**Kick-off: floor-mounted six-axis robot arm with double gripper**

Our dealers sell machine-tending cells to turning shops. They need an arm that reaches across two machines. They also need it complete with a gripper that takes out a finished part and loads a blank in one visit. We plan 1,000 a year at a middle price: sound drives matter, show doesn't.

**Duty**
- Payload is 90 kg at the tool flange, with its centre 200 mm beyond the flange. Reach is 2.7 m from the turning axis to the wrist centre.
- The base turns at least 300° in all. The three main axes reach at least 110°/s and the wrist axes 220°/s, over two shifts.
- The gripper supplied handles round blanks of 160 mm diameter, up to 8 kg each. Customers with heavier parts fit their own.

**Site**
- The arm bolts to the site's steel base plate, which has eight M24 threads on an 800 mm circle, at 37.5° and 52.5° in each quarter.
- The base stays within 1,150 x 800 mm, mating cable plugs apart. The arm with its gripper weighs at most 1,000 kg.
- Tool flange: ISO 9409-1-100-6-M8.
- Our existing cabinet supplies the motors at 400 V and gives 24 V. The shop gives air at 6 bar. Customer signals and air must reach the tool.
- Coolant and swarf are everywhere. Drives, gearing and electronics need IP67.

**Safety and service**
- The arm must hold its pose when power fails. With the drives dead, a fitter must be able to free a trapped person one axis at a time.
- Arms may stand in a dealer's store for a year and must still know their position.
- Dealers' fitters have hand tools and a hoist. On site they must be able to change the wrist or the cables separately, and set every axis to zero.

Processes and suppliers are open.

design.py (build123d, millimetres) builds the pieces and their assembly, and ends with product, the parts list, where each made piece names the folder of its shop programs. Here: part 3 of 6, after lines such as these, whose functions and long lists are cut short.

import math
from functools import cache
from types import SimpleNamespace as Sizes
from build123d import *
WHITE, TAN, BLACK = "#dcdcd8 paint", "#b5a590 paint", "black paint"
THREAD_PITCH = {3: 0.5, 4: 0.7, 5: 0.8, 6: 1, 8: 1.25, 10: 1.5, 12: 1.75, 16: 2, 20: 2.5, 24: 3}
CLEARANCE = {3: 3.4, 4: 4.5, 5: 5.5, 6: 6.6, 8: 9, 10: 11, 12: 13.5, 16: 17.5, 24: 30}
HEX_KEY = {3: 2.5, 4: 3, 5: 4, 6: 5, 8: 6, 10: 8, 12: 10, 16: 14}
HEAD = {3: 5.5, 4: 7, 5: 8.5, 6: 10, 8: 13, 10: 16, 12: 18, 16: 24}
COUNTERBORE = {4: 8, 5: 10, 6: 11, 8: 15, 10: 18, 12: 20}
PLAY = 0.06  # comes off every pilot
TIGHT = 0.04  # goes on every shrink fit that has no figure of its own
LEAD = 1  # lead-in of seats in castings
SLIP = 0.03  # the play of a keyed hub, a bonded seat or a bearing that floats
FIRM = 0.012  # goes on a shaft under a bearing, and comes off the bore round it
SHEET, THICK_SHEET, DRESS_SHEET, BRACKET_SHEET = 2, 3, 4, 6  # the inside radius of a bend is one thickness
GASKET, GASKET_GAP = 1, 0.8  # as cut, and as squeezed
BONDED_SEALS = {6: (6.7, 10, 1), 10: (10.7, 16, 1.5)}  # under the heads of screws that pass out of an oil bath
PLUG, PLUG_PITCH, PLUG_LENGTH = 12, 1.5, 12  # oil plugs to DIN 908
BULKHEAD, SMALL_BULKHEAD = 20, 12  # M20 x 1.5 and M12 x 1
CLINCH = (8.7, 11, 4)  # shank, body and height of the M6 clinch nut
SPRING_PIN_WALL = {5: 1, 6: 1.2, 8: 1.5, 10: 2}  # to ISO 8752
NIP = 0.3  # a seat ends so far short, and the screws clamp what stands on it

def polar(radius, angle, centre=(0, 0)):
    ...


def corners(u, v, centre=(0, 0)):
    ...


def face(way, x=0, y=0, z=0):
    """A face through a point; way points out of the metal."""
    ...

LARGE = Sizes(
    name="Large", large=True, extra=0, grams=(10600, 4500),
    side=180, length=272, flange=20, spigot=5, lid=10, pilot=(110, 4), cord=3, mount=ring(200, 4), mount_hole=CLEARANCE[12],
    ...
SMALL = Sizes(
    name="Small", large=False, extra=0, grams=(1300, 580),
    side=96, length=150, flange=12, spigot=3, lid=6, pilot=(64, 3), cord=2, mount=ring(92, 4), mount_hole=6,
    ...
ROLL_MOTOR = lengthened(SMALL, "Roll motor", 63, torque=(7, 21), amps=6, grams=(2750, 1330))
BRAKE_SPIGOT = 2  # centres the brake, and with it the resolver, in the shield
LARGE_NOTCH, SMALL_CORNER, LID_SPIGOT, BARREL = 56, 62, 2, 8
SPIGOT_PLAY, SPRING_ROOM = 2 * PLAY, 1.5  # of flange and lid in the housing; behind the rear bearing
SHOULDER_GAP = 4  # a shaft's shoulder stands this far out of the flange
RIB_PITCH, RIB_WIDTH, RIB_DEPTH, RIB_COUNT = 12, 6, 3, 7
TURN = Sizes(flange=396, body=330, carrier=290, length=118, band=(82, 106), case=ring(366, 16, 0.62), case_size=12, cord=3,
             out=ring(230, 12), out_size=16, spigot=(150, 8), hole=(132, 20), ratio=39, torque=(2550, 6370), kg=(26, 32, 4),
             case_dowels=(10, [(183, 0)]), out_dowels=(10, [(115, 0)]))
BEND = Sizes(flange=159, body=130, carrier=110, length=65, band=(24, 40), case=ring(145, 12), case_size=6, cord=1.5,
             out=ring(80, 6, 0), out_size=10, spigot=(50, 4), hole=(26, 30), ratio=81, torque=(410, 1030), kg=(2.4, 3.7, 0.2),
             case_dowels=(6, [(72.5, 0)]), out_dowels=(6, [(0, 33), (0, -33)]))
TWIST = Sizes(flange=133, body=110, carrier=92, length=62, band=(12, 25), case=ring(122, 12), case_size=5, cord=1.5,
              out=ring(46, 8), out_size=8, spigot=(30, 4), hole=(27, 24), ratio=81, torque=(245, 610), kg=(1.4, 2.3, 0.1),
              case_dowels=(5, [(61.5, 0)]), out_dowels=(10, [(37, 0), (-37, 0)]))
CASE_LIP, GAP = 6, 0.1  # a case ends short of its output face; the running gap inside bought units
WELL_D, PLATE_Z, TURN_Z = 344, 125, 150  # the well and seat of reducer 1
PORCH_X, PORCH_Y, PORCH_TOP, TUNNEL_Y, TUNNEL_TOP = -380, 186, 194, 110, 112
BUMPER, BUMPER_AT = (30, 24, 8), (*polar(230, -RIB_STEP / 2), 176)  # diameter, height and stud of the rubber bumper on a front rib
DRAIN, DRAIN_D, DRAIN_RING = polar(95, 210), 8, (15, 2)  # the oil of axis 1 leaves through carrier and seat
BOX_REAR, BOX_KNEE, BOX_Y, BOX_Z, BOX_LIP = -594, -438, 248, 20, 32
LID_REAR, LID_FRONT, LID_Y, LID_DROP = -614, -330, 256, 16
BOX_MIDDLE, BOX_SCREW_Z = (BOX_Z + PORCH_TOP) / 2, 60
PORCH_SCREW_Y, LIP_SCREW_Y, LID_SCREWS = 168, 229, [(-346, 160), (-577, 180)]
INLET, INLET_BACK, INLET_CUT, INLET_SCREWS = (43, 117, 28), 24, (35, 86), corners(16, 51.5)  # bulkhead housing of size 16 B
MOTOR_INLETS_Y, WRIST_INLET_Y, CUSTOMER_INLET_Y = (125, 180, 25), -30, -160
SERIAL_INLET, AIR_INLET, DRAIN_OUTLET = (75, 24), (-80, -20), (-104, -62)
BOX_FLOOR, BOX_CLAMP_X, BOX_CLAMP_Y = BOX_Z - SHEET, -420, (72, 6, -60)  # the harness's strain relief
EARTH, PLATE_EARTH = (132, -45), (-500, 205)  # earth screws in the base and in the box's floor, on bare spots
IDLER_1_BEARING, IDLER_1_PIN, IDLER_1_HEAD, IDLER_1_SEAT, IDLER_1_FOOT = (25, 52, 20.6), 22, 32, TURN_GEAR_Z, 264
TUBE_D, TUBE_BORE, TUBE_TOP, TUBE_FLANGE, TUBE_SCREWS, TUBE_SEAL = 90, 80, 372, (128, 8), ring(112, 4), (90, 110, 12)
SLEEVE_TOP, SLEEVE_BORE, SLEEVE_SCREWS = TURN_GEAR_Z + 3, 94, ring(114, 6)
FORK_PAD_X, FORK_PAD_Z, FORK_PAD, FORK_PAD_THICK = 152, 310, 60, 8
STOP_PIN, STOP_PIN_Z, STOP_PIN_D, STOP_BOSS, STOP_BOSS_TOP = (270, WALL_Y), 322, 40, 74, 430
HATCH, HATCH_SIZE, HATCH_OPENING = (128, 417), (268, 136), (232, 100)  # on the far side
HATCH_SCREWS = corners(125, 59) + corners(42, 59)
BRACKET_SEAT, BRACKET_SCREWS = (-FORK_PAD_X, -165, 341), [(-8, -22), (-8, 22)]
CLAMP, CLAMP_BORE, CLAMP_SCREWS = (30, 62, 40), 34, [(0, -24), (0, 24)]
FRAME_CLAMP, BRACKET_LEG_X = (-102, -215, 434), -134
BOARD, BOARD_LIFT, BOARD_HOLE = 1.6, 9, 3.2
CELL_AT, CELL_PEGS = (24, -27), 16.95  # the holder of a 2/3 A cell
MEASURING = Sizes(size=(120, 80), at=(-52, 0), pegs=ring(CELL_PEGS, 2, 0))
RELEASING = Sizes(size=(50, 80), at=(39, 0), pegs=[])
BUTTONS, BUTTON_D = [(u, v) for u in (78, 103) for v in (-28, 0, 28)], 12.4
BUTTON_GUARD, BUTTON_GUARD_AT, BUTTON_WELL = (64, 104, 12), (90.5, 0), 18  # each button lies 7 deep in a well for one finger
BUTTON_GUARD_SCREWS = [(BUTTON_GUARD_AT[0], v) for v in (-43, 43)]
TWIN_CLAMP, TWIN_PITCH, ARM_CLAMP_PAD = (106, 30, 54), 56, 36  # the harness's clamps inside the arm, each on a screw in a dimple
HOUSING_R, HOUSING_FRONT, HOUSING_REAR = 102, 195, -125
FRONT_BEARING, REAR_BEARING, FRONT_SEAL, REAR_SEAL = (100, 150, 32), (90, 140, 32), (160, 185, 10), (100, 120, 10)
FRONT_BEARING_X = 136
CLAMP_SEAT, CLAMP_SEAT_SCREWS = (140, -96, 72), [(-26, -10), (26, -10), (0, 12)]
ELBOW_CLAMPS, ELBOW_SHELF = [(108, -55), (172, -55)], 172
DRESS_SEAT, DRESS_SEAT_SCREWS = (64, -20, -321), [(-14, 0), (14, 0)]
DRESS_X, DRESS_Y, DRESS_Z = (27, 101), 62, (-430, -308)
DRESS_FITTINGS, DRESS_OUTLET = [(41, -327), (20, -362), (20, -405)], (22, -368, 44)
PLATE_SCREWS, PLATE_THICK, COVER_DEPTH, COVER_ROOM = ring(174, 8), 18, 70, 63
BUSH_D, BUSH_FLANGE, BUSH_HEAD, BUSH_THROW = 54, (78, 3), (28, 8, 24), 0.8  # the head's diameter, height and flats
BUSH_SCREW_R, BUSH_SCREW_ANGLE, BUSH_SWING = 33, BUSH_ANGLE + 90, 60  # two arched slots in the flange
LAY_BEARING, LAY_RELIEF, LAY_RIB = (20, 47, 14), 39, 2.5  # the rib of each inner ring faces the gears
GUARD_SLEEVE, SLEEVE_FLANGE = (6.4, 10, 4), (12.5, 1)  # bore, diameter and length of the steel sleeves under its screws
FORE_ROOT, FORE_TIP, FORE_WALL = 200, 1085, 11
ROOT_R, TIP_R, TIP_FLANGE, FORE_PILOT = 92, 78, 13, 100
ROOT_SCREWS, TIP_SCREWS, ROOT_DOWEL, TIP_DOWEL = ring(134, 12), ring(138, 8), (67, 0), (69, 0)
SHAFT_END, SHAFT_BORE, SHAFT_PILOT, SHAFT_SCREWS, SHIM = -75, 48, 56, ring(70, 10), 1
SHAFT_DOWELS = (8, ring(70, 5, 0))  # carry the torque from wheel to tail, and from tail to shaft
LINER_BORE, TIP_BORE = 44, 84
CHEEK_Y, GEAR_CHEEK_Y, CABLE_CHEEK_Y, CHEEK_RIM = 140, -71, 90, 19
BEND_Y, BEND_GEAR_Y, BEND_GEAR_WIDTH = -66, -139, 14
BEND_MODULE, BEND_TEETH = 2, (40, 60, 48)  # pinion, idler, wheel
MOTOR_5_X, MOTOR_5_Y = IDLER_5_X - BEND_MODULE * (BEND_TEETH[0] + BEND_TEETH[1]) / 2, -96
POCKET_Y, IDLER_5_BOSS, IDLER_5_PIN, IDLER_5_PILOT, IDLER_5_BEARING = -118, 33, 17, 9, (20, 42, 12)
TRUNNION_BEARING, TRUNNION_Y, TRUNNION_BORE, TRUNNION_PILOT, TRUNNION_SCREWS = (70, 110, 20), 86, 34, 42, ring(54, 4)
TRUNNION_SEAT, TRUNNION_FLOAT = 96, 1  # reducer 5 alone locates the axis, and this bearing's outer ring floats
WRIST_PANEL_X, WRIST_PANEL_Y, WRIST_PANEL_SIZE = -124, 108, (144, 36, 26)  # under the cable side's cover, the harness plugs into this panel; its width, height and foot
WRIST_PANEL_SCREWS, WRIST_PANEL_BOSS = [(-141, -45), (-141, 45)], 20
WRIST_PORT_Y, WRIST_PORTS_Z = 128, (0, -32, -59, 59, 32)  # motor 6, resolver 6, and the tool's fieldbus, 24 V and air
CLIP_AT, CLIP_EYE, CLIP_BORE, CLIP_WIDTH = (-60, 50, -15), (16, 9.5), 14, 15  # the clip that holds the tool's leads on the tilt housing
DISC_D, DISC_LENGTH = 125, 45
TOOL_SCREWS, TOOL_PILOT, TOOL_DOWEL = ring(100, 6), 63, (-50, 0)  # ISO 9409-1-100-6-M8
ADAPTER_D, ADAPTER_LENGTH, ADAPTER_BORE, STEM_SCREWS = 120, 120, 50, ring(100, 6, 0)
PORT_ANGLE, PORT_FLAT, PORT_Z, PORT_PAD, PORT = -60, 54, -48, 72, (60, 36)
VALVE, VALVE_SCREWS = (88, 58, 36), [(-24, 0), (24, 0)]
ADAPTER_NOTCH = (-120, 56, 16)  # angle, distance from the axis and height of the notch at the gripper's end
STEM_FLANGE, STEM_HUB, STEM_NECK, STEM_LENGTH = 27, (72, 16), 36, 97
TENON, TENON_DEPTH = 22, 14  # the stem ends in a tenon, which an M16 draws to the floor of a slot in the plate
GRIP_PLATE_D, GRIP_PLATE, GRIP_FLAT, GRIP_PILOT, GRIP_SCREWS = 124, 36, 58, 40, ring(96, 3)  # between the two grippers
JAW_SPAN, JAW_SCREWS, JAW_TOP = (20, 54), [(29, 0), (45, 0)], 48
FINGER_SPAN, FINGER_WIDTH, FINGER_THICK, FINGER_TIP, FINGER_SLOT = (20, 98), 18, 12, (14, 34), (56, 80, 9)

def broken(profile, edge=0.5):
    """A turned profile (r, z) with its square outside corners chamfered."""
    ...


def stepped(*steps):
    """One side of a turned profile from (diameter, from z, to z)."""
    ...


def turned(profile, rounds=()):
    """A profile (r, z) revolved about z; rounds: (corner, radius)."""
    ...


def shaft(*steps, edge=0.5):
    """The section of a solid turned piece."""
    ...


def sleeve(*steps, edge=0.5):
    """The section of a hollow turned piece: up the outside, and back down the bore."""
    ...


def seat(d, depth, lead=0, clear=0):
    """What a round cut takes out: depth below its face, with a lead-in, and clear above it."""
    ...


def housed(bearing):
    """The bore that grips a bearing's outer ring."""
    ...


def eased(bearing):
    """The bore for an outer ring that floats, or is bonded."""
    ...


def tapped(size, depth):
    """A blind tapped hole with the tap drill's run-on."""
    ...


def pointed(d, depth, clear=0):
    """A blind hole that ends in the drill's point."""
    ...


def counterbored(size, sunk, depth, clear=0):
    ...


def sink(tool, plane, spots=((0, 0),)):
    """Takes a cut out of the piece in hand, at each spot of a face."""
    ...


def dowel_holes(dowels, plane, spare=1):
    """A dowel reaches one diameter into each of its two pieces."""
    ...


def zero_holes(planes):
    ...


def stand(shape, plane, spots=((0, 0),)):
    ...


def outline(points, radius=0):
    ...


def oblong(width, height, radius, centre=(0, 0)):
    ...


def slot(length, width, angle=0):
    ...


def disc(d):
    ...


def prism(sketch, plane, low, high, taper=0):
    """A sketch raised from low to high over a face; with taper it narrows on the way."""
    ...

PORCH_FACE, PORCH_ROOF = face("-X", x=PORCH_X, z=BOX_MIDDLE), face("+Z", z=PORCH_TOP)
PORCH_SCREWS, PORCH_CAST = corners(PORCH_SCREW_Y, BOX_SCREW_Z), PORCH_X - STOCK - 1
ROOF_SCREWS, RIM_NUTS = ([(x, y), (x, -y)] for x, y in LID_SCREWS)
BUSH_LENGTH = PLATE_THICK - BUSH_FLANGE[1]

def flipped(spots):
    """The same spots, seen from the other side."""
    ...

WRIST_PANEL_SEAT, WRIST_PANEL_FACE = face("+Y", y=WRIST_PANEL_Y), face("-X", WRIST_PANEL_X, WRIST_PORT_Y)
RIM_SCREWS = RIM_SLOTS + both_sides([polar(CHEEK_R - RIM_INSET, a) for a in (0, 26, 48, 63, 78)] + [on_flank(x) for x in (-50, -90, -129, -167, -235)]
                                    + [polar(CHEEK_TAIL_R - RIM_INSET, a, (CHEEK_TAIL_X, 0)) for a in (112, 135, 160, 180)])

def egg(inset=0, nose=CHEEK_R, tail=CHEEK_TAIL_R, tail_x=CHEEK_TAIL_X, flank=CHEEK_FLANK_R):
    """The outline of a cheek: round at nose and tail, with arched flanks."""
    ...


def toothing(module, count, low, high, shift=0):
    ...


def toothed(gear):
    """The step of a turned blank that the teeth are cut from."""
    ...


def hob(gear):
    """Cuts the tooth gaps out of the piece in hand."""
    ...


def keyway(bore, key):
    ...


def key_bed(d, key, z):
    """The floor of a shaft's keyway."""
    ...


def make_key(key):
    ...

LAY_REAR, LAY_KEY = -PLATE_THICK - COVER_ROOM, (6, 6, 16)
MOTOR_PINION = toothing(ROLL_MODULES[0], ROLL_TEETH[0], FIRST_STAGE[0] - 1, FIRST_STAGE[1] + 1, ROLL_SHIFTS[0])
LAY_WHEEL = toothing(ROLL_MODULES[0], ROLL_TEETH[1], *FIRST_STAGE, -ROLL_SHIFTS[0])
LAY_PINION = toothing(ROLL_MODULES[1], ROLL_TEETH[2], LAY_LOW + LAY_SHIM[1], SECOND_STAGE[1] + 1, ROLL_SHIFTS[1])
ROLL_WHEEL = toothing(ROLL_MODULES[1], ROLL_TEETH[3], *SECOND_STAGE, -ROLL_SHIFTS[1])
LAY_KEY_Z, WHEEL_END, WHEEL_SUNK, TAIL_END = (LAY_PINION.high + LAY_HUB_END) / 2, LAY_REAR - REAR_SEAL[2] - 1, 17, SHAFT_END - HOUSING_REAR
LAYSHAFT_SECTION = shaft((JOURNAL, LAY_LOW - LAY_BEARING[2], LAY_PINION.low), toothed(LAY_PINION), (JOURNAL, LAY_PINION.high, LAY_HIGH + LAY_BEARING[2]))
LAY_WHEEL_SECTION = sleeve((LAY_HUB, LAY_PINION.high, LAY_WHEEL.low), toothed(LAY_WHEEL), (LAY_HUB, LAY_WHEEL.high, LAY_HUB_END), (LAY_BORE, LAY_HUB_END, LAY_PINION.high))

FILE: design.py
ROLL_WHEEL_SECTION = sleeve((REAR_SEAL[0], WHEEL_END, ROLL_WHEEL.low), toothed(ROLL_WHEEL), (SHAFT_PILOT - PLAY, ROLL_WHEEL.high, ROLL_WHEEL.high + 4),
                            (SHAFT_BORE, ROLL_WHEEL.high + 4, WHEEL_END))
TAIL_SECTION = sleeve((88, ROLL_WHEEL.high, -14), (100, -14, -SHIM), (REAR_BEARING[0] + FIRM, -SHIM, REAR_BEARING[2] + 2), (REAR_BEARING[0] - 1, REAR_BEARING[2] + 2, TAIL_END),
                      (SHAFT_PILOT - PLAY, TAIL_END, TAIL_END + 4), (SHAFT_BORE, TAIL_END + 4, ROLL_WHEEL.high + 5), (SHAFT_PILOT, ROLL_WHEEL.high + 5, ROLL_WHEEL.high))
TAIL_FACES = face("-Z", z=ROLL_WHEEL.high), face("+Z", z=TAIL_END)
SHAFT_SHOULDER = FRONT_BEARING_X + FRONT_BEARING[2]
SHAFT_FLANGE, SHAFT_SUNK = face("-Z", z=SHAFT_SHOULDER + 4), 13
HOLLOW_SHAFT_SECTION = sleeve((90, SHAFT_END, FRONT_BEARING_X - 4), (FRONT_BEARING[0] + FIRM, FRONT_BEARING_X - 4, SHAFT_SHOULDER), (112, SHAFT_SHOULDER, SHAFT_SHOULDER + 4),
                              (FRONT_SEAL[0], SHAFT_SHOULDER + 4, FORE_ROOT), (FORE_PILOT - PLAY, FORE_ROOT, FORE_ROOT + 6),
                              (SHAFT_BORE, FORE_ROOT + 6, SHAFT_END + 5), (SHAFT_PILOT, SHAFT_END + 5, SHAFT_END), edge=1)
BUSH_GROOVE, BUSH_TOP = (BUSH_D - 2.2, 9, 12), PLATE_THICK + BUSH_HEAD[1]  # the groove is for a cord of 1.5
BUSH_SECTION = shaft((BUSH_D - SLIP, 0, BUSH_GROOVE[1]), BUSH_GROOVE, (BUSH_D - SLIP, BUSH_GROOVE[2], BUSH_LENGTH), (BUSH_FLANGE[0], BUSH_LENGTH, PLATE_THICK - NIP),
                     (BUSH_HEAD[0], PLATE_THICK - NIP, BUSH_TOP), edge=0.3)


def bush_slot(angle):
    with BuildSketch() as sketch:
        with BuildLine(mode=Mode.PRIVATE):
            arc = CenterArc((0, 0), BUSH_SCREW_R, angle - BUSH_SWING / 2, BUSH_SWING)
        SlotArc(arc, CLEARANCE[6])
    return sketch.sketch


def make_lay_bush():
    """Holds a bearing of the layshaft off centre. Both are turned from outside, their flats kept parallel, and then clamped."""
    d, height, across = BUSH_HEAD
    with BuildPart() as bush:
        add(turned(BUSH_SECTION))
        sink(seat(housed(LAY_BEARING), LAY_BEARING[2], 0.5), face("-Z", x=-BUSH_THROW))
        sink(seat(LAY_RELIEF, LAY_BEARING[2] + 1), face("-Z", x=-BUSH_THROW))
        sink(prism(oblong(d, 10, 0), Plane.XY, 1 - height, 0), face("+Z", z=BUSH_TOP), [(0, across / 2 + 5), (0, -across / 2 - 5)])
        for angle in (90, -90):
            add(prism(bush_slot(angle), Plane.XY, BUSH_LENGTH, PLATE_THICK), mode=Mode.SUBTRACT)
    return bush.part


def make_layshaft():
    with BuildPart() as lay:
        add(turned(LAYSHAFT_SECTION))
        hob(LAY_PINION)
        sink(make_key(LAY_KEY), key_bed(LAY_BEARING[0], LAY_KEY, LAY_KEY_Z))
    return lay.part


def make_lay_wheel():
    with BuildPart() as wheel:
        add(turned(LAY_WHEEL_SECTION))
        add(keyway(LAY_BEARING[0], LAY_KEY), mode=Mode.SUBTRACT)
        hob(LAY_WHEEL)
    return wheel.part


def make_roll_wheel():
    with BuildPart() as wheel:
        add(turned(ROLL_WHEEL_SECTION))
        sink(counterbored(8, WHEEL_SUNK, ROLL_WHEEL.high - WHEEL_END), face("-Z", z=WHEEL_END), SHAFT_SCREWS)
        dowel_holes(SHAFT_DOWELS, face("+Z", z=ROLL_WHEEL.high))
        hob(ROLL_WHEEL)
    return wheel.part


def make_shaft_tail():
    with BuildPart() as tail:
        add(turned(TAIL_SECTION))
        sink(seat(CLEARANCE[8], TAIL_END - ROLL_WHEEL.high), face("+Z", z=TAIL_END), SHAFT_SCREWS)
        for end in TAIL_FACES:
            dowel_holes(SHAFT_DOWELS, end)
    return tail.part


def make_hollow_shaft():
    with BuildPart() as hollow:
        add(turned(HOLLOW_SHAFT_SECTION))
        sink(counterbored(10, SHAFT_SUNK, 40), SHAFT_FLANGE, ROOT_SCREWS)
        sink(seat(8, 10), face("+Z", z=FORE_ROOT), [ROOT_DOWEL])
        sink(tapped(8, 19), face("-Z", z=SHAFT_END), SHAFT_SCREWS)
        dowel_holes(SHAFT_DOWELS, face("-Z", z=SHAFT_END))
    return hollow.part


# ---------------------------------------------------------------- axis 5
BEND_REACH, BEND_HUB, BEND_KEY, BEND_RECESS = BEND_GEAR_Y - MOTOR_5_Y + SHOULDER_GAP, 6, (5, 5, 14), 22
BEND_PINION = toothing(BEND_MODULE, BEND_TEETH[0], BEND_REACH - BEND_GEAR_WIDTH, BEND_REACH)
BEND_IDLER, BEND_WHEEL = (toothing(BEND_MODULE, count, 0, BEND_GEAR_WIDTH) for count in BEND_TEETH[1:])
PINION_FLOOR, WHEEL_FLOOR = -SMALL.end[1] - 1, BEND_GEAR_WIDTH - 2
BEND_PINION_SECTION = sleeve(toothed(BEND_PINION), (32, BEND_REACH, 0), (SMALL.end[0], 0, PINION_FLOOR), (BEND_RECESS, PINION_FLOOR, BEND_PINION.low))
BEND_IDLER_SECTION = sleeve(toothed(BEND_IDLER), (eased(IDLER_5_BEARING), BEND_GEAR_WIDTH, 1), (37, 1, 0))
BEND_WHEEL_SECTION = sleeve((30, -BEND_HUB, 0), toothed(BEND_WHEEL), (BEND_RECESS, BEND_GEAR_WIDTH, WHEEL_FLOOR), (SMALL.end[0], WHEEL_FLOOR, -BEND_HUB))
BEND_PIN_TOP, BEND_PIN_SEAT = IDLER_5_BEARING[2] + 3, 8.5
BEND_PIN_SECTION = sleeve((IDLER_5_PIN - SLIP, 1 - IDLER_5_PILOT, NIP), (IDLER_5_BEARING[0] + FIRM, NIP, IDLER_5_BEARING[2]), (26, IDLER_5_BEARING[2], BEND_PIN_TOP),
                          (COUNTERBORE[6], BEND_PIN_TOP, BEND_PIN_SEAT), (CLEARANCE[6], BEND_PIN_SEAT, 1 - IDLER_5_PILOT))
TRUNNION_CAP = TRUNNION_SEAT + TRUNNION_BEARING[2] - TRUNNION_Y
TRUNNION_END = TRUNNION_CAP - NIP
TRUNNION_SECTION = sleeve((TRUNNION_PILOT - PLAY, -4, 0), (78, 0, TRUNNION_SEAT - TRUNNION_Y), (TRUNNION_BEARING[0] + FIRM, TRUNNION_SEAT - TRUNNION_Y, TRUNNION_END),
                          (TRUNNION_BORE, TRUNNION_END, -4), edge=1)


def make_bend_pinion():
    with BuildPart() as pinion:
        add(turned(BEND_PINION_SECTION))
        hob(BEND_PINION)
        add(keyway(SMALL.end[0], SMALL.key), mode=Mode.SUBTRACT)
    return pinion.part


def make_bend_idler():
    with BuildPart() as idler:
        add(turned(BEND_IDLER_SECTION))
        hob(BEND_IDLER)
    return idler.part


def make_bend_wheel():
    with BuildPart() as wheel:
        add(turned(BEND_WHEEL_SECTION))
        hob(BEND_WHEEL)
        add(keyway(SMALL.end[0], BEND_KEY), mode=Mode.SUBTRACT)
    return wheel.part


def make_bend_pin():
    return turned(BEND_PIN_SECTION)


def make_trunnion():
    with BuildPart() as trunnion:
        add(turned(TRUNNION_SECTION))
        sink(seat(CLEARANCE[6], TRUNNION_END), face("+Z", z=TRUNNION_END), TRUNNION_SCREWS)
    return trunnion.part


def make_trunnion_cap():
    with BuildPart() as cap:
        with BuildSketch():
            Circle(39)
            Circle(TRUNNION_BORE / 2 + 2, mode=Mode.SUBTRACT)
            with Locations(*TRUNNION_SCREWS):
                Circle(CLEARANCE[6] / 2, mode=Mode.SUBTRACT)
        extrude(amount=THICK_SHEET)
    return cap.part


# ================================================================ servo motors; z runs from the mounting face to the lid
def motor_outline(m):
    half = m.side / 2
    if not m.large:
        cut = SMALL_CORNER * math.sqrt(2) - half
        corner = [(half, cut), (cut, half)]
    else:
        corner = [(half, LARGE_NOTCH), (LARGE_NOTCH, LARGE_NOTCH), (LARGE_NOTCH, half)]
    return outline([polar(math.hypot(u, v), math.degrees(math.atan2(v, u)) + 90 * k) for k in range(4) for u, v in corner], 11 if m.large else 5)


def motor_profile(m):
    """The extruded section; the large one is ribbed on two sides."""
    with BuildSketch() as profile:
        add(motor_outline(m))
        Circle(m.bore / 2, mode=Mode.SUBTRACT)
        if m.large:
            with PolarLocations(m.side / 2, 2, -90, 180):
                with GridLocations(0, RIB_PITCH, 1, RIB_COUNT):
                    RectangleRounded(2 * RIB_DEPTH, RIB_WIDTH, 1, mode=Mode.SUBTRACT)
    return profile.sketch


def flange_outline(m):
    return motor_outline(m) if m is SMALL else oblong(m.side, m.side, 12)


def socket_seat(m):
    return Plane((m.outlet_at[0], 0, m.outlet_at[1]), x_dir=(0, 0, -1), z_dir=(1, 0, 0))


def socket_screws(m):
    return [(0, side * (m.socket[1] / 2 - 5.5)) for side in (1, -1)]


def barrels(m):
    """Where the power plug and the signal plug meet the socket."""
    length, _, height = m.socket
    return [Location(face("+Z", 0, v, height) if m.large else face("+X", length / 2, v, height / 2 + 0.5)) for _, v in m.plugs]


def ring_groove(bore, cord):
    """Squeezes an O-ring by a quarter."""
    return turned(stepped((bore, -0.75 * cord, 0), (bore + 2 * {1.5: 2, 2: 3, 3: 4}[cord], 0, -0.75 * cord)))


def motor_ring(m):
    return m.pilot[0] + 2 * m.cord, m.cord


def bearing_z(m):
    return m.flange + m.spigot - m.front[2]


def dowel_seat(m):
    """Where a dowel goes through the wall into the shield, which takes the brake's torque."""
    return face("+Y", y=m.side / 2, z=sum(m.shield) / 2)


def make_motor_housing(m):
    front, rear = face("-Z", z=m.flange), face("+Z", z=m.length - m.lid)
    with BuildPart() as housing:
        extrude(Plane.XY.offset(m.flange) * motor_profile(m), m.length - m.lid - m.flange)
        sink(seat(m.stator, m.core[1] - m.flange, LEAD), front)
        sink(seat(m.stator, m.length - m.lid - m.shield[0], LEAD), rear)
        sink(seat(m.neck, m.shield[0] - m.flange), front)  # stands 2.5 or more clear of the rear end winding
        sink(tapped(m.tie, m.tie_depth), front, flipped(m.ties))
        sink(tapped(m.tie, m.tie_depth), rear, m.ties)
        if m.large:
            sink(prism(oblong(m.socket[0] + 4, m.side, 0), Plane.XY, 0, RIB_DEPTH), socket_seat(m))
        sink(seat(m.outlet, 16), socket_seat(m))
        sink(seat(*m.dowel), dowel_seat(m))
        sink(tapped(4, 8.5), socket_seat(m), socket_screws(m))
    return housing.part


def make_motor_flange(m):
    """The front bearing locates the rotor: it stands between a shoulder and a circlip."""
    top, nose = m.flange + m.spigot, -m.pilot[1]
    with BuildPart() as flange:
        extrude(flange_outline(m), m.flange)
        add(turned(shaft((m.pilot[0] - PLAY, nose, m.flange / 2), (m.stator - SPIGOT_PLAY, m.flange / 2, top), (m.boss[0], top, top + m.boss[1]))))
        sink(seat(housed(m.front), m.front[2] + m.boss[1], 0.5), face("+Z", z=top + m.boss[1]))
        sink(seat(m.groove[0], 0, 0, m.groove[1]), face("+Z", z=top))  # to DIN 472
        sink(seat(m.front[1] - 7, top - nose - m.seal[2]), face("+Z", z=top))
        sink(seat(m.seal[1], m.seal[2], 0.5), face("-Z", z=nose))
        sink(ring_groove(*motor_ring(m)), face("-Z"))
        sink(seat(m.mount_hole, m.flange), face("-Z"), m.mount)
        sink(counterbored(m.tie, m.tie + 1, m.flange), face("-Z"), flipped(m.ties))
    return flange.part


def shield_section(m):
    front, rear = m.shield
    floor = front + m.rear[2] + SPRING_ROOM
    recess = rear - BRAKE_SPIGOT - NIP
    return sleeve((m.stator + 2 * TIGHT, front, rear), (m.brake_pilot, rear, recess), (m.rear[1] - 8, recess, floor), (eased(m.rear), floor, front))


def make_motor_shield(m):
    back, (d, length) = face("+Z", z=m.shield[1]), m.dowel
    with BuildPart() as shield:
        add(turned(shield_section(m)))
        sink(tapped(m.tie, m.tie_depth - 1), back, m.brake_screws)
        sink(seat(m.lead[1], m.shield[1] - m.shield[0]), back, [(m.lead[0], 0)])
        sink(pointed(d, length + 1), dowel_seat(m))
    return shield.part


def make_motor_lid(m):
    top = face("+Z", z=m.length)
    with BuildPart() as lid:
        extrude(top * motor_outline(m), -m.lid)
        chamfer(lid.edges().group_by(Axis.Z)[-1], m.lid / 4)
        add(turned(shaft((m.stator - SPIGOT_PLAY, m.length - m.lid - LID_SPIGOT, m.length - 3))))
        sink(counterbored(m.tie, m.tie, m.lid), top, m.ties)
    return lid.part


def shaft_steps(m):
    """From the shoulder to the tail: seal and bearing, collar, rotor, bearing, brake, resolver."""
    top, rear = m.flange + m.spigot, m.shield[0] + m.rear[2] + 1
    return ((m.front[0] + FIRM, -SHOULDER_GAP, top), (m.collar, top, m.core[0]), (m.hub + TIGHT, m.core[0], m.shield[0]), (m.rear[0] + FIRM, m.shield[0], rear),
            (m.brake[0] + m.hub_fit, rear, m.resolver_z), (m.resolver[0] - SLIP, m.resolver_z, m.resolver_z + m.resolver[2]))


def shaft_section(m):
    return shaft((m.end[0] - SLIP, -SHOULDER_GAP - m.end[1], -SHOULDER_GAP), *shaft_steps(m))


def motor_key_bed(m):
    return key_bed(m.end[0], m.key, -SHOULDER_GAP - m.end[1] / 2)


def make_motor_shaft(m):
    with BuildPart() as rotor:
        add(turned(shaft_section(m)))
        sink(make_key(m.key), motor_key_bed(m))
        sink(tapped(*m.end_screw), face("-Z", z=-SHOULDER_GAP - m.end[1]))
    return rotor.part


PINION_NECK = 13.5  # the hob runs out here
PINION_SHAFT_SECTION = shaft(toothed(MOTOR_PINION), (PINION_NECK, MOTOR_PINION.high, -SHOULDER_GAP), *shaft_steps(ROLL_MOTOR))


def make_pinion_shaft():
    with BuildPart() as rotor:
        add(turned(PINION_SHAFT_SECTION))
        hob(MOTOR_PINION)
    return rotor.part


# ================================================================ tool
DISC_SUNK, ADAPTER_SUNK, STEM_SUNK, STEM_HEAD = 23, 12, 9, 14
TENON_END, DISC_ZEROS = -STEM_LENGTH - TENON_DEPTH, [face("-X", x=-DISC_D / 2, z=-17)]
DISC_FACE, ADAPTER_FACE, STEM_UNDER = face("-Z", z=-DISC_LENGTH), face("-Z", z=-ADAPTER_LENGTH), face("-Z", z=-STEM_FLANGE)
DISC_GROOVE = (DISC_D - 3, -27, -24)
DISC_SECTION = sleeve((DISC_D, -DISC_LENGTH, DISC_GROOVE[1]), DISC_GROOVE, (DISC_D, DISC_GROOVE[2], 0), (TWIST.spigot[0], 0, -5), (20, -5, 8 - DISC_LENGTH),
                      (TOOL_PILOT, 8 - DISC_LENGTH, -DISC_LENGTH), edge=0.7)
ADAPTER_SECTION = sleeve((ADAPTER_D, -ADAPTER_LENGTH, 0), (TOOL_PILOT - PLAY, 0, 6), (ADAPTER_BORE, 6, 6 - ADAPTER_LENGTH), (TOOL_PILOT, 6 - ADAPTER_LENGTH, -ADAPTER_LENGTH), edge=1)
STEM_SECTION = sleeve((STEM_NECK, TENON_END, -STEM_FLANGE - STEM_HUB[1]), (STEM_HUB[0], -STEM_FLANGE - STEM_HUB[1], -STEM_FLANGE), (ADAPTER_D, -STEM_FLANGE, 0),
                      (TOOL_PILOT - PLAY, 0, 5), (ADAPTER_BORE, 5, -STEM_HEAD), (CLEARANCE[16], -STEM_HEAD, TENON_END))
GRIP_PLATE_SECTION = sleeve((GRIP_PLATE_D, -GRIP_PLATE / 2, GRIP_PLATE / 2), (GRIP_PILOT, GRIP_PLATE / 2, -GRIP_PLATE / 2), edge=1)
PORT_SEAT, VALVE_SEAT = (Plane((*polar(PORT_FLAT, angle), PORT_Z), x_dir=(0, 0, -1), z_dir=(*polar(1, angle), 0)) for angle in (PORT_ANGLE, 0))
GRIP_SEAT = face("+Y", y=GRIP_FLAT)
NOTCH_FLOOR = Plane((*polar(ADAPTER_NOTCH[1], ADAPTER_NOTCH[0]), ADAPTER_NOTCH[2] - ADAPTER_LENGTH), x_dir=(*polar(1, ADAPTER_NOTCH[0]), 0), z_dir=(0, 0, -1))


def make_turning_disc():
    with BuildPart() as flange:
        add(turned(DISC_SECTION))
        sink(counterbored(8, DISC_SUNK, DISC_LENGTH), DISC_FACE, TWIST.out)
        sink(tapped(8, 15), DISC_FACE, TOOL_SCREWS)
        sink(seat(8, 10), DISC_FACE, [TOOL_DOWEL])
        dowel_holes(TWIST.out_dowels, face("+Z"))
        zero_holes(DISC_ZEROS)
    return flange.part


def make_tool_adapter():
    with BuildPart() as adapter:
        add(turned(ADAPTER_SECTION))
        sink(counterbored(8, ADAPTER_SUNK, ADAPTER_LENGTH), ADAPTER_FACE, TOOL_SCREWS)
        sink(tapped(8, 15), ADAPTER_FACE, STEM_SCREWS)
        sink(seat(8, 12), face("+Z"), [TOOL_DOWEL])
        for plane, length in ((PORT_SEAT, PORT_PAD), (VALVE_SEAT, VALVE[0] + 1)):
            sink(prism(oblong(length, 80, 0), Plane.XY, 0, 8), plane)
        sink(seat(BULKHEAD, 32), PORT_SEAT)
        sink(seat(16, 32), VALVE_SEAT)
        sink(tapped(6, 12), VALVE_SEAT, VALVE_SCREWS)
        sink(prism(oblong(20, 80, 0, (10, 0)), Plane.XY, 0, ADAPTER_NOTCH[2]), NOTCH_FLOOR)
    return adapter.part


def make_gripper_stem():
    with BuildPart() as stem:
        add(turned(STEM_SECTION))
        sink(counterbored(8, STEM_SUNK, STEM_FLANGE), STEM_UNDER, STEM_SCREWS)
        sink(prism(oblong(10, 40, 0), Plane.XY, -TENON_DEPTH - NIP, 0), face("-Z", z=TENON_END), [(side * ((TENON - PLAY) / 2 + 5), 0) for side in (1, -1)])
    return stem.part


def make_gripper_plate():
    with BuildPart() as plate:
        add(turned(GRIP_PLATE_SECTION))
        sink(prism(oblong(80, 80, 0), Plane.XY, 0, 8), GRIP_SEAT)
        sink(prism(oblong(TENON, 80, 0), Plane.XY, -TENON_DEPTH, 0), GRIP_SEAT)
        sink(seat(16, GRIP_FLAT), GRIP_SEAT)
        sink(seat(6, GRIP_PLATE), face("+Z", z=GRIP_PLATE / 2), GRIP_SCREWS)
    return plate.part


def make_finger():
    (root, end), (tip, height), (start, stop, width) = FINGER_SPAN, FINGER_TIP, FINGER_SLOT
    top = face("+Z", z=FINGER_THICK)
    with BuildPart() as finger:
        extrude(oblong(end - root, FINGER_WIDTH, 3, ((root + end) / 2, 0)), height)
        sink(prism(oblong(2 * (end - tip), 40, 0), Plane.XY, 0, height), top)
        sink(prism(slot(stop - start, width), Plane.XY, -FINGER_THICK, 0), top, [((start + stop) / 2, 0)])
        sink(counterbored(6, 6, FINGER_THICK), top, JAW_SCREWS)
    return finger.part


# ================================================================ sheet metal, gaskets and boards
def fold(line, plane, low, high, thickness=SHEET):
    """A strip that follows a centre line on a plane, and reaches from low to high over it."""
    return Sizes(line=line, plane=plane, low=low, high=high, thickness=thickness)


def folded(strip):
    points, t = [Vector(*p) for p in strip.line], strip.thickness
    ways = [(b - a).normalized() for a, b in zip(points, points[1:])]
    turns = list(zip(ways[:1] + ways, ways + ways[-1:]))
    mitres = [Vector(0, 0, 1).cross(a + b) * (t / 2 / (1 + a.dot(b))) for a, b in turns]
    with BuildSketch() as section:
        with BuildLine():
            Polyline(*[p + m for p, m in zip(points, mitres)], *[p - m for p, m in zip(points, mitres)][::-1], close=True)
        make_face()
        for point, mitre, (a, b) in list(zip(points, mitres, turns))[1:-1]:
            inward = mitre if a.cross(b).Z > 0 else -mitre
            fillet(section.vertices().sort_by_distance(point + inward)[0], t)
            fillet(section.vertices().sort_by_distance(point - inward)[0], 2 * t)
    return prism(section.sketch, strip.plane, strip.low, strip.high)


def box_plan(half, rear, front):
    """The box from above: its sides run in to the porch at 45 degrees."""
    side = [(rear, half), (BOX_KNEE, half), (PORCH_X, half + BOX_KNEE - PORCH_X), (front, half + BOX_KNEE - PORCH_X)]
    return outline([*flipped(side)[:3 + (front > PORCH_X)], *side[:3 + (front > PORCH_X)][::-1]])


BOX_HALF, MID = BOX_MIDDLE - BOX_Z, SHEET / 2
BOX_SIDE = fold([(PORCH_X - MID, PORCH_SCREW_Y - 12), (PORCH_X - MID, BOX_Y + BOX_KNEE - PORCH_X), (BOX_KNEE, BOX_Y - MID), (BOX_REAR + MID, BOX_Y - MID),
                 (BOX_REAR + MID, BOX_Y - BOX_LIP)], Plane.XY, -BOX_HALF, BOX_HALF)
CONNECTOR_PLATE = fold([(BOX_REAR + BOX_LIP, PORCH_TOP - MID), (BOX_REAR - MID, PORCH_TOP - MID), (BOX_REAR - MID, BOX_Z - SHEET - MID), (PORCH_X - 6, BOX_Z - SHEET - MID)],
                       face("-Y"), -BOX_Y, BOX_Y)
BOX_LID = fold([(LID_FRONT, PORCH_TOP + MID), (LID_REAR, PORCH_TOP + MID), (LID_REAR, PORCH_TOP - LID_DROP)], face("-Y"), -LID_Y, LID_Y)
PANEL, LIP_SCREWS = face("-X", x=BOX_REAR - SHEET, z=BOX_MIDDLE), corners(LIP_SCREW_Y, BOX_SCREW_Z)
INLETS, ROUND_INLETS = [(y, 0) for y in (*MOTOR_INLETS_Y, WRIST_INLET_Y, CUSTOMER_INLET_Y)], flipped([SERIAL_INLET, AIR_INLET, DRAIN_OUTLET])
BOX_CLAMP_NUTS = [(BOX_CLAMP_X, y + v) for y in BOX_CLAMP_Y for _, v in CLAMP_SCREWS]
INLET_BOLTS = [(y + u, v) for y, _ in INLETS for u, v in INLET_SCREWS]


def make_box_side():
    with BuildPart() as side:
        add(folded(BOX_SIDE))
        sink(seat(CLEARANCE[6], SHEET), face("+X", x=PORCH_X), PORCH_SCREWS[::3])
        sink(seat(CLINCH[0], SHEET), face("-X", x=BOX_REAR), LIP_SCREWS[::3])
    return side.part


def make_connector_plate():
    with BuildPart() as plate:
        add(folded(CONNECTOR_PLATE))
        add(prism(box_plan(BOX_Y, BOX_REAR - 10, PORCH_X), Plane.XY, 0, 300), mode=Mode.INTERSECT)
        sink(prism(oblong(100, 2 * BOX_LIP + 8, 0), Plane.XY, -2 * SHEET, 1), PORCH_ROOF, [(BOX_REAR, BOX_Y), (BOX_REAR, -BOX_Y)])
        sink(seat(CLINCH[0], SHEET), PORCH_ROOF, RIM_NUTS)
        sink(seat(CLINCH[0], SHEET), face("+Z", z=BOX_FLOOR), [*BOX_CLAMP_NUTS, PLATE_EARTH])
        sink(seat(CLEARANCE[6], SHEET), PANEL, LIP_SCREWS)
        sink(prism(oblong(*INLET_CUT, 3), Plane.XY, -SHEET, 0), PANEL, INLETS)
        sink(seat(CLEARANCE[4], SHEET), PANEL, INLET_BOLTS)
        sink(seat(BULKHEAD + 0.5, SHEET), PANEL, ROUND_INLETS)
    return plate.part


def make_box_lid():
    with BuildPart() as lid:
        add(folded(BOX_LID))
        add(prism(box_plan(LID_Y, LID_REAR - 10, LID_FRONT), Plane.XY, 0, 300), mode=Mode.INTERSECT)
        sink(seat(CLEARANCE[6], SHEET), PORCH_ROOF.offset(SHEET), ROOF_SCREWS + RIM_NUTS)
    return lid.part


FOOT_LINE, SHELF_LINE = BRACKET_SEAT[2] + BRACKET_SHEET / 2, FRAME_CLAMP[2] - BRACKET_SHEET / 2
FRAME_BRACKET = fold([(BRACKET_SEAT[0] - 24, FOOT_LINE), (BRACKET_LEG_X, FOOT_LINE), (BRACKET_LEG_X, SHELF_LINE), (FRAME_CLAMP[0] + 18, SHELF_LINE)], face("-Y"), 100, 300, BRACKET_SHEET)
ELBOW_BRACKET = fold([(CLAMP_SEAT[1] - BRACKET_SHEET / 2, CLAMP_SEAT[2] - 24), (CLAMP_SEAT[1] - BRACKET_SHEET / 2, ELBOW_SHELF - BRACKET_SHEET / 2),
                      (ELBOW_CLAMPS[0][1] + 20, ELBOW_SHELF - BRACKET_SHEET / 2)], face("+X"), CLAMP_SEAT[0] - 70, CLAMP_SEAT[0] + 70, BRACKET_SHEET)
DRESS_LINE = DRESS_SEAT[1] - DRESS_SHEET / 2
DRESS_BOX = fold([(DRESS_X[0], DRESS_Y), (DRESS_X[0], DRESS_LINE), (DRESS_X[1], DRESS_LINE), (DRESS_X[1], DRESS_Y)], Plane.XY, *DRESS_Z, DRESS_SHEET)
DRESS_FRONT = face("+X", x=DRESS_X[1] + DRESS_SHEET / 2)
WRIST_PANEL = fold([(WRIST_PANEL_X - WRIST_PANEL_SIZE[2], WRIST_PANEL_Y + MID), (WRIST_PANEL_X + MID, WRIST_PANEL_Y + MID), (WRIST_PANEL_X + MID, WRIST_PANEL_Y + WRIST_PANEL_SIZE[1])],
                   Plane.XY, -WRIST_PANEL_SIZE[0] / 2, WRIST_PANEL_SIZE[0] / 2)
WRIST_PANEL_HOLES = [(0, -z) for z in WRIST_PORTS_Z]
ELBOW_NUTS = [(x + v, y) for x, y in ELBOW_CLAMPS for _, v in CLAMP_SCREWS]


def make_frame_bracket():
    foot, shelf = BRACKET_SEAT[1], FRAME_CLAMP[1]
    edge = [(foot, FOOT_LINE - 5), (foot, FOOT_LINE + 14), (shelf, SHELF_LINE - 14), (shelf, SHELF_LINE + 5)]
    with BuildPart() as bracket:
        add(folded(FRAME_BRACKET))
        add(prism(outline([(y + 38, z) for y, z in edge] + [(y - 38, z) for y, z in edge[::-1]]), face("+X"), -300, 0), mode=Mode.INTERSECT)
        sink(seat(CLEARANCE[8], BRACKET_SHEET), face("+Z", *BRACKET_SEAT).offset(BRACKET_SHEET), BRACKET_SCREWS)
        sink(seat(CLINCH[0], BRACKET_SHEET), face("+Z", *FRAME_CLAMP), CLAMP_SCREWS)
    return bracket.part


def make_elbow_bracket():
    x, _, z = CLAMP_SEAT
    edge = [(46, z - 30), (46, z + 30), (70, ELBOW_SHELF - 22), (70, ELBOW_SHELF + 5)]
    with BuildPart() as bracket:
        add(folded(ELBOW_BRACKET))
        add(prism(outline([(x + u, v) for u, v in edge] + [(x - u, v) for u, v in edge[::-1]]), face("-Y"), 0, 120), mode=Mode.INTERSECT)
        sink(seat(CLEARANCE[8], BRACKET_SHEET), face("-Y", *CLAMP_SEAT).offset(BRACKET_SHEET), CLAMP_SEAT_SCREWS)
        sink(prism(slot(64, 26), Plane.XY, 0, BRACKET_SHEET), face("-Y", *CLAMP_SEAT), [(0, 56)])
        sink(seat(CLINCH[0], BRACKET_SHEET), face("+Z", z=ELBOW_SHELF), ELBOW_NUTS)
    return bracket.part

def make_dress_box():
    with BuildPart() as box:
        add(folded(DRESS_BOX))
        sink(seat(CLEARANCE[8], DRESS_SHEET), face("-Y", *DRESS_SEAT).offset(DRESS_SHEET), DRESS_SEAT_SCREWS)
        sink(seat(BULKHEAD + 0.5, DRESS_SHEET), DRESS_FRONT, DRESS_FITTINGS)
        sink(seat(DRESS_OUTLET[2], DRESS_SHEET), face("+X", x=DRESS_X[0] + DRESS_SHEET / 2), [DRESS_OUTLET[:2]])
    return box.part


def make_wrist_panel():
    with BuildPart() as panel:
        add(folded(WRIST_PANEL))
        sink(seat(CLEARANCE[5], SHEET), WRIST_PANEL_SEAT.offset(SHEET), WRIST_PANEL_SCREWS)
        sink(seat(BULKHEAD + 0.5, SHEET), WRIST_PANEL_FACE, WRIST_PANEL_HOLES[:1])
        sink(seat(SMALL_BULKHEAD + 0.4, SHEET), WRIST_PANEL_FACE, WRIST_PANEL_HOLES[1:])
    return panel.part


def make_fork_pad():
    """Guards a face for the fork-lift set."""
    with BuildPart() as pad:
        with BuildSketch():
            RectangleRounded(FORK_PAD, FORK_PAD, 6)
            Circle(CLEARANCE[10] / 2, mode=Mode.SUBTRACT)
            with GridLocations(32, 32, 2, 2):
                Circle(6, mode=Mode.SUBTRACT)
        extrude(amount=FORK_PAD_THICK)
    return pad.part


def board_holes(board):
    return corners(board.size[0] / 2 - 5, board.size[1] / 2 - 5)


STANDOFFS = [(board.at[0] + u, board.at[1] + v) for board in (MEASURING, RELEASING) for u, v in board_holes(board)]


def make_board_cover():
    top = face("+Z", z=THICK_SHEET)
    with BuildPart() as cover:
        extrude(oblong(*HATCH_SIZE, 10), THICK_SHEET)
        sink(seat(CLEARANCE[6], THICK_SHEET), top, HATCH_SCREWS)
        sink(seat(4.2, THICK_SHEET), top, STANDOFFS)
        sink(seat(BUTTON_D, THICK_SHEET), top, BUTTONS)
        sink(seat(CLEARANCE[6], THICK_SHEET), top, BUTTON_GUARD_SCREWS)
    return cover.part


def button_guard_blank():
    width, height, thick = BUTTON_GUARD
    with BuildPart() as blank:
        with BuildSketch():
            add(oblong(width, height, 16, BUTTON_GUARD_AT))
            with Locations(*BUTTONS):
                Circle(BUTTON_WELL / 2, mode=Mode.SUBTRACT)
        extrude(amount=thick)
    return blank.part


def make_button_guard():
    with BuildPart() as guard:
        add(button_guard_blank())
        sink(seat(6, BUTTON_GUARD[2]), face("-Z"), BUTTON_GUARD_SCREWS)
    return guard.part


def make_board_gasket():
    with BuildPart() as gasket:
        with BuildSketch():
            add(oblong(*HATCH_SIZE, 10))
            add(oblong(*HATCH_OPENING, 14), mode=Mode.SUBTRACT)
            with Locations(*HATCH_SCREWS):
                Circle(CLEARANCE[6] / 2, mode=Mode.SUBTRACT)
        extrude(amount=GASKET)
    return gasket.part


def make_wrist_gasket():
    with BuildPart() as gasket:
        with BuildSketch():
            add(egg(1))
            add(egg(CHEEK_RIM), mode=Mode.SUBTRACT)
            with Locations(*RIM_SCREWS):
                Circle(CLEARANCE[6] / 2, mode=Mode.SUBTRACT)
        extrude(amount=GASKET)
    return gasket.part


def make_board(board):
    with BuildPart() as card:
        with BuildSketch():
            Rectangle(*board.size)
            with Locations(*board_holes(board), *[(CELL_AT[0] + u, CELL_AT[1] + v) for u, v in board.pegs]):
                Circle(BOARD_HOLE / 2, mode=Mode.SUBTRACT)
        extrude(amount=BOARD)
    return card.part


# ================================================================ bought parts
def sold_as(name, shape, **facts):
    """Gives a bought shape its catalogue name, and what else is known of it."""
    shape.label, shape.facts = name, facts
    return shape


def threads(size, spots, start, end, male=False, pitch=None):
    return [{"male": male, "d": size, "pitch": pitch or THREAD_PITCH[size], "from": [u, v, start], "to": [u, v, end]} for u, v in spots]


def hexagon(across, low, high):
    return prism(outline([polar(across / math.sqrt(3), 60 * k) for k in range(6)]), Plane.XY, low, high)


def chamfered_hexagon(across, height):
    rise = 0.062 * across
    return hexagon(across, 0, height) & turned([(0, 0), (across / 2, 0), (0.58 * across, rise), (0.58 * across, height - rise), (across / 2, height), (0, height)])


def shank(size, length):
    return [(0, -length), (size / 2 - min(0.6, 0.12 * size), -length), (size / 2, min(0.6, 0.12 * size) - length), (size / 2, 0)]


@cache
def make_cap_screw(size, length):
    head = HEAD[size] / 2
    with BuildPart() as screw:
        add(turned([*shank(size, length), (head, 0), (head, 0.9 * size), (head - 0.09 * size, size), (0, size)]))
        add(hexagon(HEX_KEY[size], 0.45 * size, size), mode=Mode.SUBTRACT)
    return sold_as(f"ISO4762 M{size}x{length}", screw.part)


@cache
def make_button_screw(size, length):
    head, high, key = 0.875 * size, 0.55 * size, {5: 3, 6: 4, 8: 5, 10: 6}[size]
    with BuildPart() as screw:
        with BuildSketch(Plane.XZ):
            with BuildLine():
                Polyline((0.45 * head, high), (0, high), *shank(size, length), (head, 0), (head, 0.15 * high))
                ThreePointArc((head, 0.15 * high), (0.78 * head, 0.66 * high), (0.45 * head, high))
            make_face()
        revolve(axis=Axis.Z)
        add(hexagon(key, 0.35 * high, high), mode=Mode.SUBTRACT)
    return sold_as(f"ISO7380 M{size}x{length}", screw.part)


def make_floor_bolt(length):
    with BuildPart() as bolt:
        add(chamfered_hexagon(36, 15))
        add(turned([*shank(24, length), (0, 0)]))
    return sold_as(f"ISO4017 M24x{length}", bolt.part)


@cache
def make_nut(name, size, across, height):
    with BuildPart() as nut:
        add(chamfered_hexagon(across, height))
        sink(seat(size, height), face("+Z", z=height))
    return sold_as(name, nut.part)


def make_washer(name, bore, d, thick):
    return sold_as(name, turned(stepped((d, 0, thick), (bore, thick, 0))), material="steel C45", finish="zinc steel")


def make_shim_ring(bore, d, thick):
    return sold_as(f"shim ring DIN 988 {bore} x {d} x {thick}", turned(stepped((d, 0, thick), (bore + 0.1, thick, 0))), material="spring steel")


def make_dowel(d, length):
    return sold_as(f"ISO2338 {d}x{length}", turned(shaft((d, 0, length), edge=d / 10)))


def make_spring_pin(d, length):
    """It has no play, and yet takes up the scatter of its two holes."""
    pin = turned(sleeve((d, 0, length), (d - 2 * SPRING_PIN_WALL[d], length, 0), edge=d / 20))  # its slot is left off
    return sold_as(f"slotted spring pin ISO 8752 {d} x {length}", pin, material="spring steel")


def make_joint_dowel(dowels):
    return make_spring_pin(dowels[0], 2 * dowels[0])


def make_parallel_key(key):
    return sold_as("parallel key DIN 6885 A {} x {} x {}".format(*key), make_key(key), material="steel C45")


@cache
def make_clinch_nut():
    return sold_as("CLINCH M6", turned(stepped((CLINCH[0], -0.9, 0), (CLINCH[1], 0, CLINCH[2]), (6, CLINCH[2], -0.9))))


def make_standoff():
    length = THICK_SHEET + BOARD_LIFT
    section = [(0, 0), *stepped((4.2, 0, length), (3, length, 3)), (0, 3)]
    return sold_as(f"blind clinch standoff M3 x {length}", turned(section), material="steel C45", finish="zinc steel", threads=threads(3, [(0, 0)], length, 3))


def make_o_ring(bore, cord):
    with BuildPart() as o_ring:
        Torus((bore + cord) / 2, cord / 2)
    return sold_as(f"ORING {bore:g}x{cord:g}", o_ring.part, material="rubber NBR", finish="black rubber")


def make_lip_seal(size):
    bore, d, width = size
    lip, rim = bore / 2, d / 2
    section = [(lip + 1, 0), (rim, 0), (rim, width), (rim - 1.5, width), (rim - 1.5, 2), (lip + 2, 2), (lip + 2, width - 1), (lip + 0.6, width - 1), (lip - 0.2, width - 2)]
    return sold_as(f"radial shaft seal DIN 3760 {bore} x {d} x {width}", turned(section), material="rubber FKM", finish="black rubber")


# The motors' bearings have clearance C3, which keeps some play on their tight seats and with a warm rotor.
BEARINGS = {LARGE.front: "ball bearing 6207-2RS C3", LARGE.rear: "ball bearing 6206-2RS C3", SMALL.front: "ball bearing 6004-2RS C3", SMALL.rear: "ball bearing 6003-2RS C3",
            IDLER_1_BEARING: "double-row ball bearing 3205", TRUNNION_BEARING: "ball bearing 6014-2RS", LAY_BEARING: "cylindrical roller bearing NJ 204",
            FRONT_BEARING: "taper roller bearing 32020", REAR_BEARING: "taper roller bearing 32018"}


def race(size, gap=0):
    """Where a bearing's rings meet."""
    d, width = size[0] + 0.32 * (size[1] - size[0]) + gap, size[2]
    low, high = width / 3 - gap / 2, 2 * width / 3 + gap / 2
    if size == LAY_BEARING:
        return (d + 2, 0, LAY_RIB), (d, LAY_RIB, width)
    return ((d, 0, low), (d + 2, low, high), (d, high, width)) if size in (LARGE.rear, SMALL.rear, TRUNNION_BEARING) else ((d, 0, width),)


@cache
def make_inner_ring(size):
    return sold_as(BEARINGS[size], turned(stepped(*race(size), (size[0], size[2], 0))), material="bearing steel 100Cr6")


@cache
def make_outer_ring(size):
    return sold_as(BEARINGS[size], turned(broken(stepped((size[1], 0, size[2])) + stepped(*race(size, GAP))[::-1], 0.3)), material="bearing steel 100Cr6")


@cache
def make_oil_plug():
    with BuildPart() as plug:
        add(turned(broken([*shank(PLUG, PLUG_LENGTH), (8.5, 0), (8.5, 3), (0, 3)])))
        add(hexagon(6, -3, 3), mode=Mode.SUBTRACT)
    return sold_as("screw plug DIN 908 M12 x 1.5 with sealing ring", plug.part, material="steel C45", finish=WHITE, threads=threads(PLUG, [(0, 0)], 0, -PLUG_LENGTH, True, PLUG_PITCH))


def make_buffer(pin):
    section = sleeve((pin.ring, pin.clear, pin.length), (STOP_PIN_D - 0.6, pin.length, pin.clear), edge=2)
    return sold_as(f"polyurethane tube {pin.ring} x {STOP_PIN_D}, {pin.length - pin.clear} long", turned(section), material="TPU", finish="black rubber")


def make_bumper():
    d, height, stud = BUMPER
    section = [*shank(8, stud), (d / 2, 0), (d / 2, height), (0, height)]
    return sold_as(f"rubber bumper {d} x {height} with stud M8", turned(section, [(5, 5)]), material="rubber NBR", finish="black rubber", threads=threads(8, [(0, 0)], 0, -stud, True))


def make_grommet(hole, leads, rim=10, squeeze=3):
    """Its hole squeezes it onto the leads: (diameter, spot)."""
    with BuildPart() as grommet:
        add(turned(shaft((hole + squeeze, -14, 0), *[(hole + rim, 0, 3)] * bool(rim), edge=1)))
        for d, spot in leads:
            sink(seat(d, 17), face("+Z", z=3), [spot])
    return sold_as(f"slit strain relief grommet for {len(leads)} cables, in a hole of {hole}", grommet.part, material="rubber NBR", finish="black rubber")


def make_liner():
    length = FORE_ROOT + 6 - HOUSING_REAR - WHEEL_END
    section = stepped((SHAFT_BORE + 6, -3, 0), (SHAFT_BORE + TIGHT, 0, 30), (SHAFT_BORE - 0.4, 32, length), (LINER_BORE, length, -3))
    return sold_as(f"polyamide protective tube {SHAFT_BORE} x {LINER_BORE} with collar, {length} long", turned(section, [(7, 2.5)]), material="PA6", finish="black plastic")


def make_bonded_seal(size):
    return make_washer("bonded seal {} x {} x {}".format(*BONDED_SEALS[size]), *BONDED_SEALS[size])


def make_guard_sleeve():
    (bore, d, length), (rim, thick) = GUARD_SLEEVE, SLEEVE_FLANGE
    section = stepped((d, 0, length), (rim, length, length + thick), (bore, length + thick, 0))
    return sold_as(f"flanged compression sleeve {bore} x {d} x {length}", turned(section), material="steel C45", finish="zinc steel")


def make_earth_lug():
    with BuildPart() as lug:
        extrude(outline(corners(12, 6, (-6, 0)), 5), 1.5)
        stand(turned(shaft((8, 0, 16))), Plane.XY, [(-12, 0)])
        sink(seat(6.4, 1.5), face("+Z", z=1.5))
    return sold_as("angled cable lug M6 for 10 mm2, earth", lug.part, material="copper", finish="zinc steel")


def make_clamp():
    # its two halves and the rubber liner that grips the cables are drawn as one
    length, width, height = CLAMP
    with BuildPart() as clamp:
        extrude(oblong(length, width, 4), height)
        sink(seat(CLAMP_BORE, length, 1.5), face("+X", length / 2, z=height / 2))
        sink(seat(CLEARANCE[6], height), face("+Z", z=height), CLAMP_SCREWS)
    return sold_as(f"two-part cable clamp {width} x {height}, bore {CLAMP_BORE}", clamp.part, material="PA6", finish="#b9b9b4 plastic")


def make_twin_clamp():
    # it is closed on the harness beforehand; halves, liners and bolt are drawn as one
    width, length, height = TWIN_CLAMP
    with BuildPart() as clamp:
        extrude(oblong(width, length, 4), height)
        sink(seat(CLAMP_BORE, length, 1.5), face("+Y", y=length / 2, z=height / 2), [(-TWIN_PITCH / 2, 0), (TWIN_PITCH / 2, 0)])
        sink(tapped(8, 14), face("-Z"))
    return sold_as(f"twin clamp DIN 3015-3 with threaded plate, bores {CLAMP_BORE}", clamp.part, material="PA6", finish="#b9b9b4 plastic", threads=threads(8, [(0, 0)], 0, 14))


def make_clip():
    with BuildPart() as clip:
        extrude(oblong(CLIP_EYE[0] + 6, CLIP_WIDTH, 0, (CLIP_EYE[0] / 2 - 3, 0)), 2)
        eye = face("+Y", CLIP_EYE[0], CLIP_WIDTH / 2, CLIP_EYE[1])
        add(prism(disc(CLIP_BORE + 3), eye, -CLIP_WIDTH, 0))
        sink(seat(CLIP_BORE, CLIP_WIDTH), eye)
        sink(seat(CLEARANCE[5], 2), face("+Z", z=2))
    return sold_as(f"rubber-lined clip DIN 3016, {CLIP_BORE} x {CLIP_WIDTH}", clip.part, material="steel DC01", finish="zinc steel")


def make_drain_nipple():
    with BuildPart() as nipple:
        add(chamfered_hexagon(17, 6))
        add(turned(shaft((PLUG, -PLUG_LENGTH, 1), (10, 1, 22))))
        sink(seat(DRAIN_D - 1, 40), face("+Z", z=22))
    return sold_as("hose nipple M12 x 1.5 with sealing ring", nipple.part, material="brass CW617N", finish="brass", threads=threads(PLUG, [(0, 0)], 0, -PLUG_LENGTH, True, PLUG_PITCH))


# ---------------------------------------------------------------- reducers; their discs, pins and main bearings stay undrawn
BEND_SUNK = 12  # the heads of the screws through carrier 5


def reducer_name(r):
    return f"cycloidal reducer {r.ratio} : 1, {r.torque[0]} N m, flange {r.flange}, with main bearings and output seal"


def main_bearing(r, gap=0):
    """The land on which a case runs round its carrier."""
    low, high = r.length // 3, 2 * r.length // 3
    return (r.carrier + gap, CASE_LIP if gap else 0, low - gap / 2), (r.carrier + 4 + gap, low - gap / 2, high + gap / 2), (r.carrier + gap, high + gap / 2, r.length)


def input_bearing(r, gap=0):
    """The land that keeps an input shaft in its carrier."""
    low, high = r.length - 16 - gap, r.length - 8 + gap
    return turned(stepped((r.hole[0] + 6 + gap, low, high), (r.hole[0] - 4, high, low)))


def reducer_ring(r):
    return r.body + r.cord, r.cord


def case_joint(r):
    return face("-Z", z=r.band[0]) if r is BEND else face("+Z", z=r.band[1])


def make_reducer_case(r):
    low, high = r.band
    outside = stepped((r.body - PLAY, CASE_LIP, low), (r.flange, low, high), (r.body - PLAY, high, r.length))
    with BuildPart() as case:
        add(turned(broken(outside + stepped(*main_bearing(r, GAP))[::-1])))
        sink(seat(CLEARANCE[r.case_size], high - low), face("+Z", z=high), r.case)
        sink(ring_groove(*reducer_ring(r)), case_joint(r))
        dowel_holes(r.case_dowels, case_joint(r), 0)
    return sold_as(reducer_name(r), case.part, material="alloy steel 42CrMo4", finish=WHITE if r is TURN or r is TWIST else "blackened steel", grams=1000 * r.kg[0])


def make_reducer_carrier(r):
    back, depth = face("+Z", z=r.length), 2 * r.out_size
    holes = [] if r is BEND else threads(r.out_size, r.out, 0, depth)
    with BuildPart() as carrier:
        add(turned(shaft((r.spigot[0] - PLAY, -r.spigot[1], 0), *main_bearing(r))))
        sink(seat(r.hole[0], r.length - r.hole[1]), back)
        dowel_holes(r.out_dowels, face("-Z"), 0)
        if r is BEND or r is TURN:
            add(input_bearing(r, GAP), mode=Mode.SUBTRACT)
        if r is BEND:
            sink(counterbored(r.out_size, BEND_SUNK, r.length), back, r.out)
        else:
            sink(tapped(r.out_size, depth), face("-Z"), r.out)
        if r is TURN:
            sink(seat(TUBE_D + PLAY, 2 * r.length), back)
            sink(seat(DRAIN_D, r.length), back, [DRAIN])
            sink(ring_groove(*DRAIN_RING), face("-Z", *DRAIN))
            sink(tapped(6, 12), face("-Z", z=-r.spigot[1]), TUBE_SCREWS)
            holes += threads(6, TUBE_SCREWS, -r.spigot[1], 12 - r.spigot[1])
    return sold_as(reducer_name(r), carrier.part, material="alloy steel 42CrMo4", finish="#b4b6ba paint", grams=1000 * r.kg[1], threads=holes)


def make_input_sleeve():
    top = SLEEVE_TOP - TURN_Z
    with BuildPart() as hollow:
        add(turned(sleeve((TURN.hole[0] - PLAY, TURN.hole[1] + GAP, top), (SLEEVE_BORE, top, TURN.hole[1] + GAP))))
        add(input_bearing(TURN))
        sink(tapped(8, 16), face("+Z", z=top), SLEEVE_SCREWS)
    return sold_as(reducer_name(TURN), hollow.part, material="alloy steel 42CrMo4", grams=1000 * TURN.kg[2], threads=threads(8, SLEEVE_SCREWS, top, top - 16))


BEND_WHEEL_Z = BEND_Y - BEND_GEAR_Y
BEND_KEY_BED = key_bed(SMALL.end[0], BEND_KEY, BEND_WHEEL_Z + 2.5)
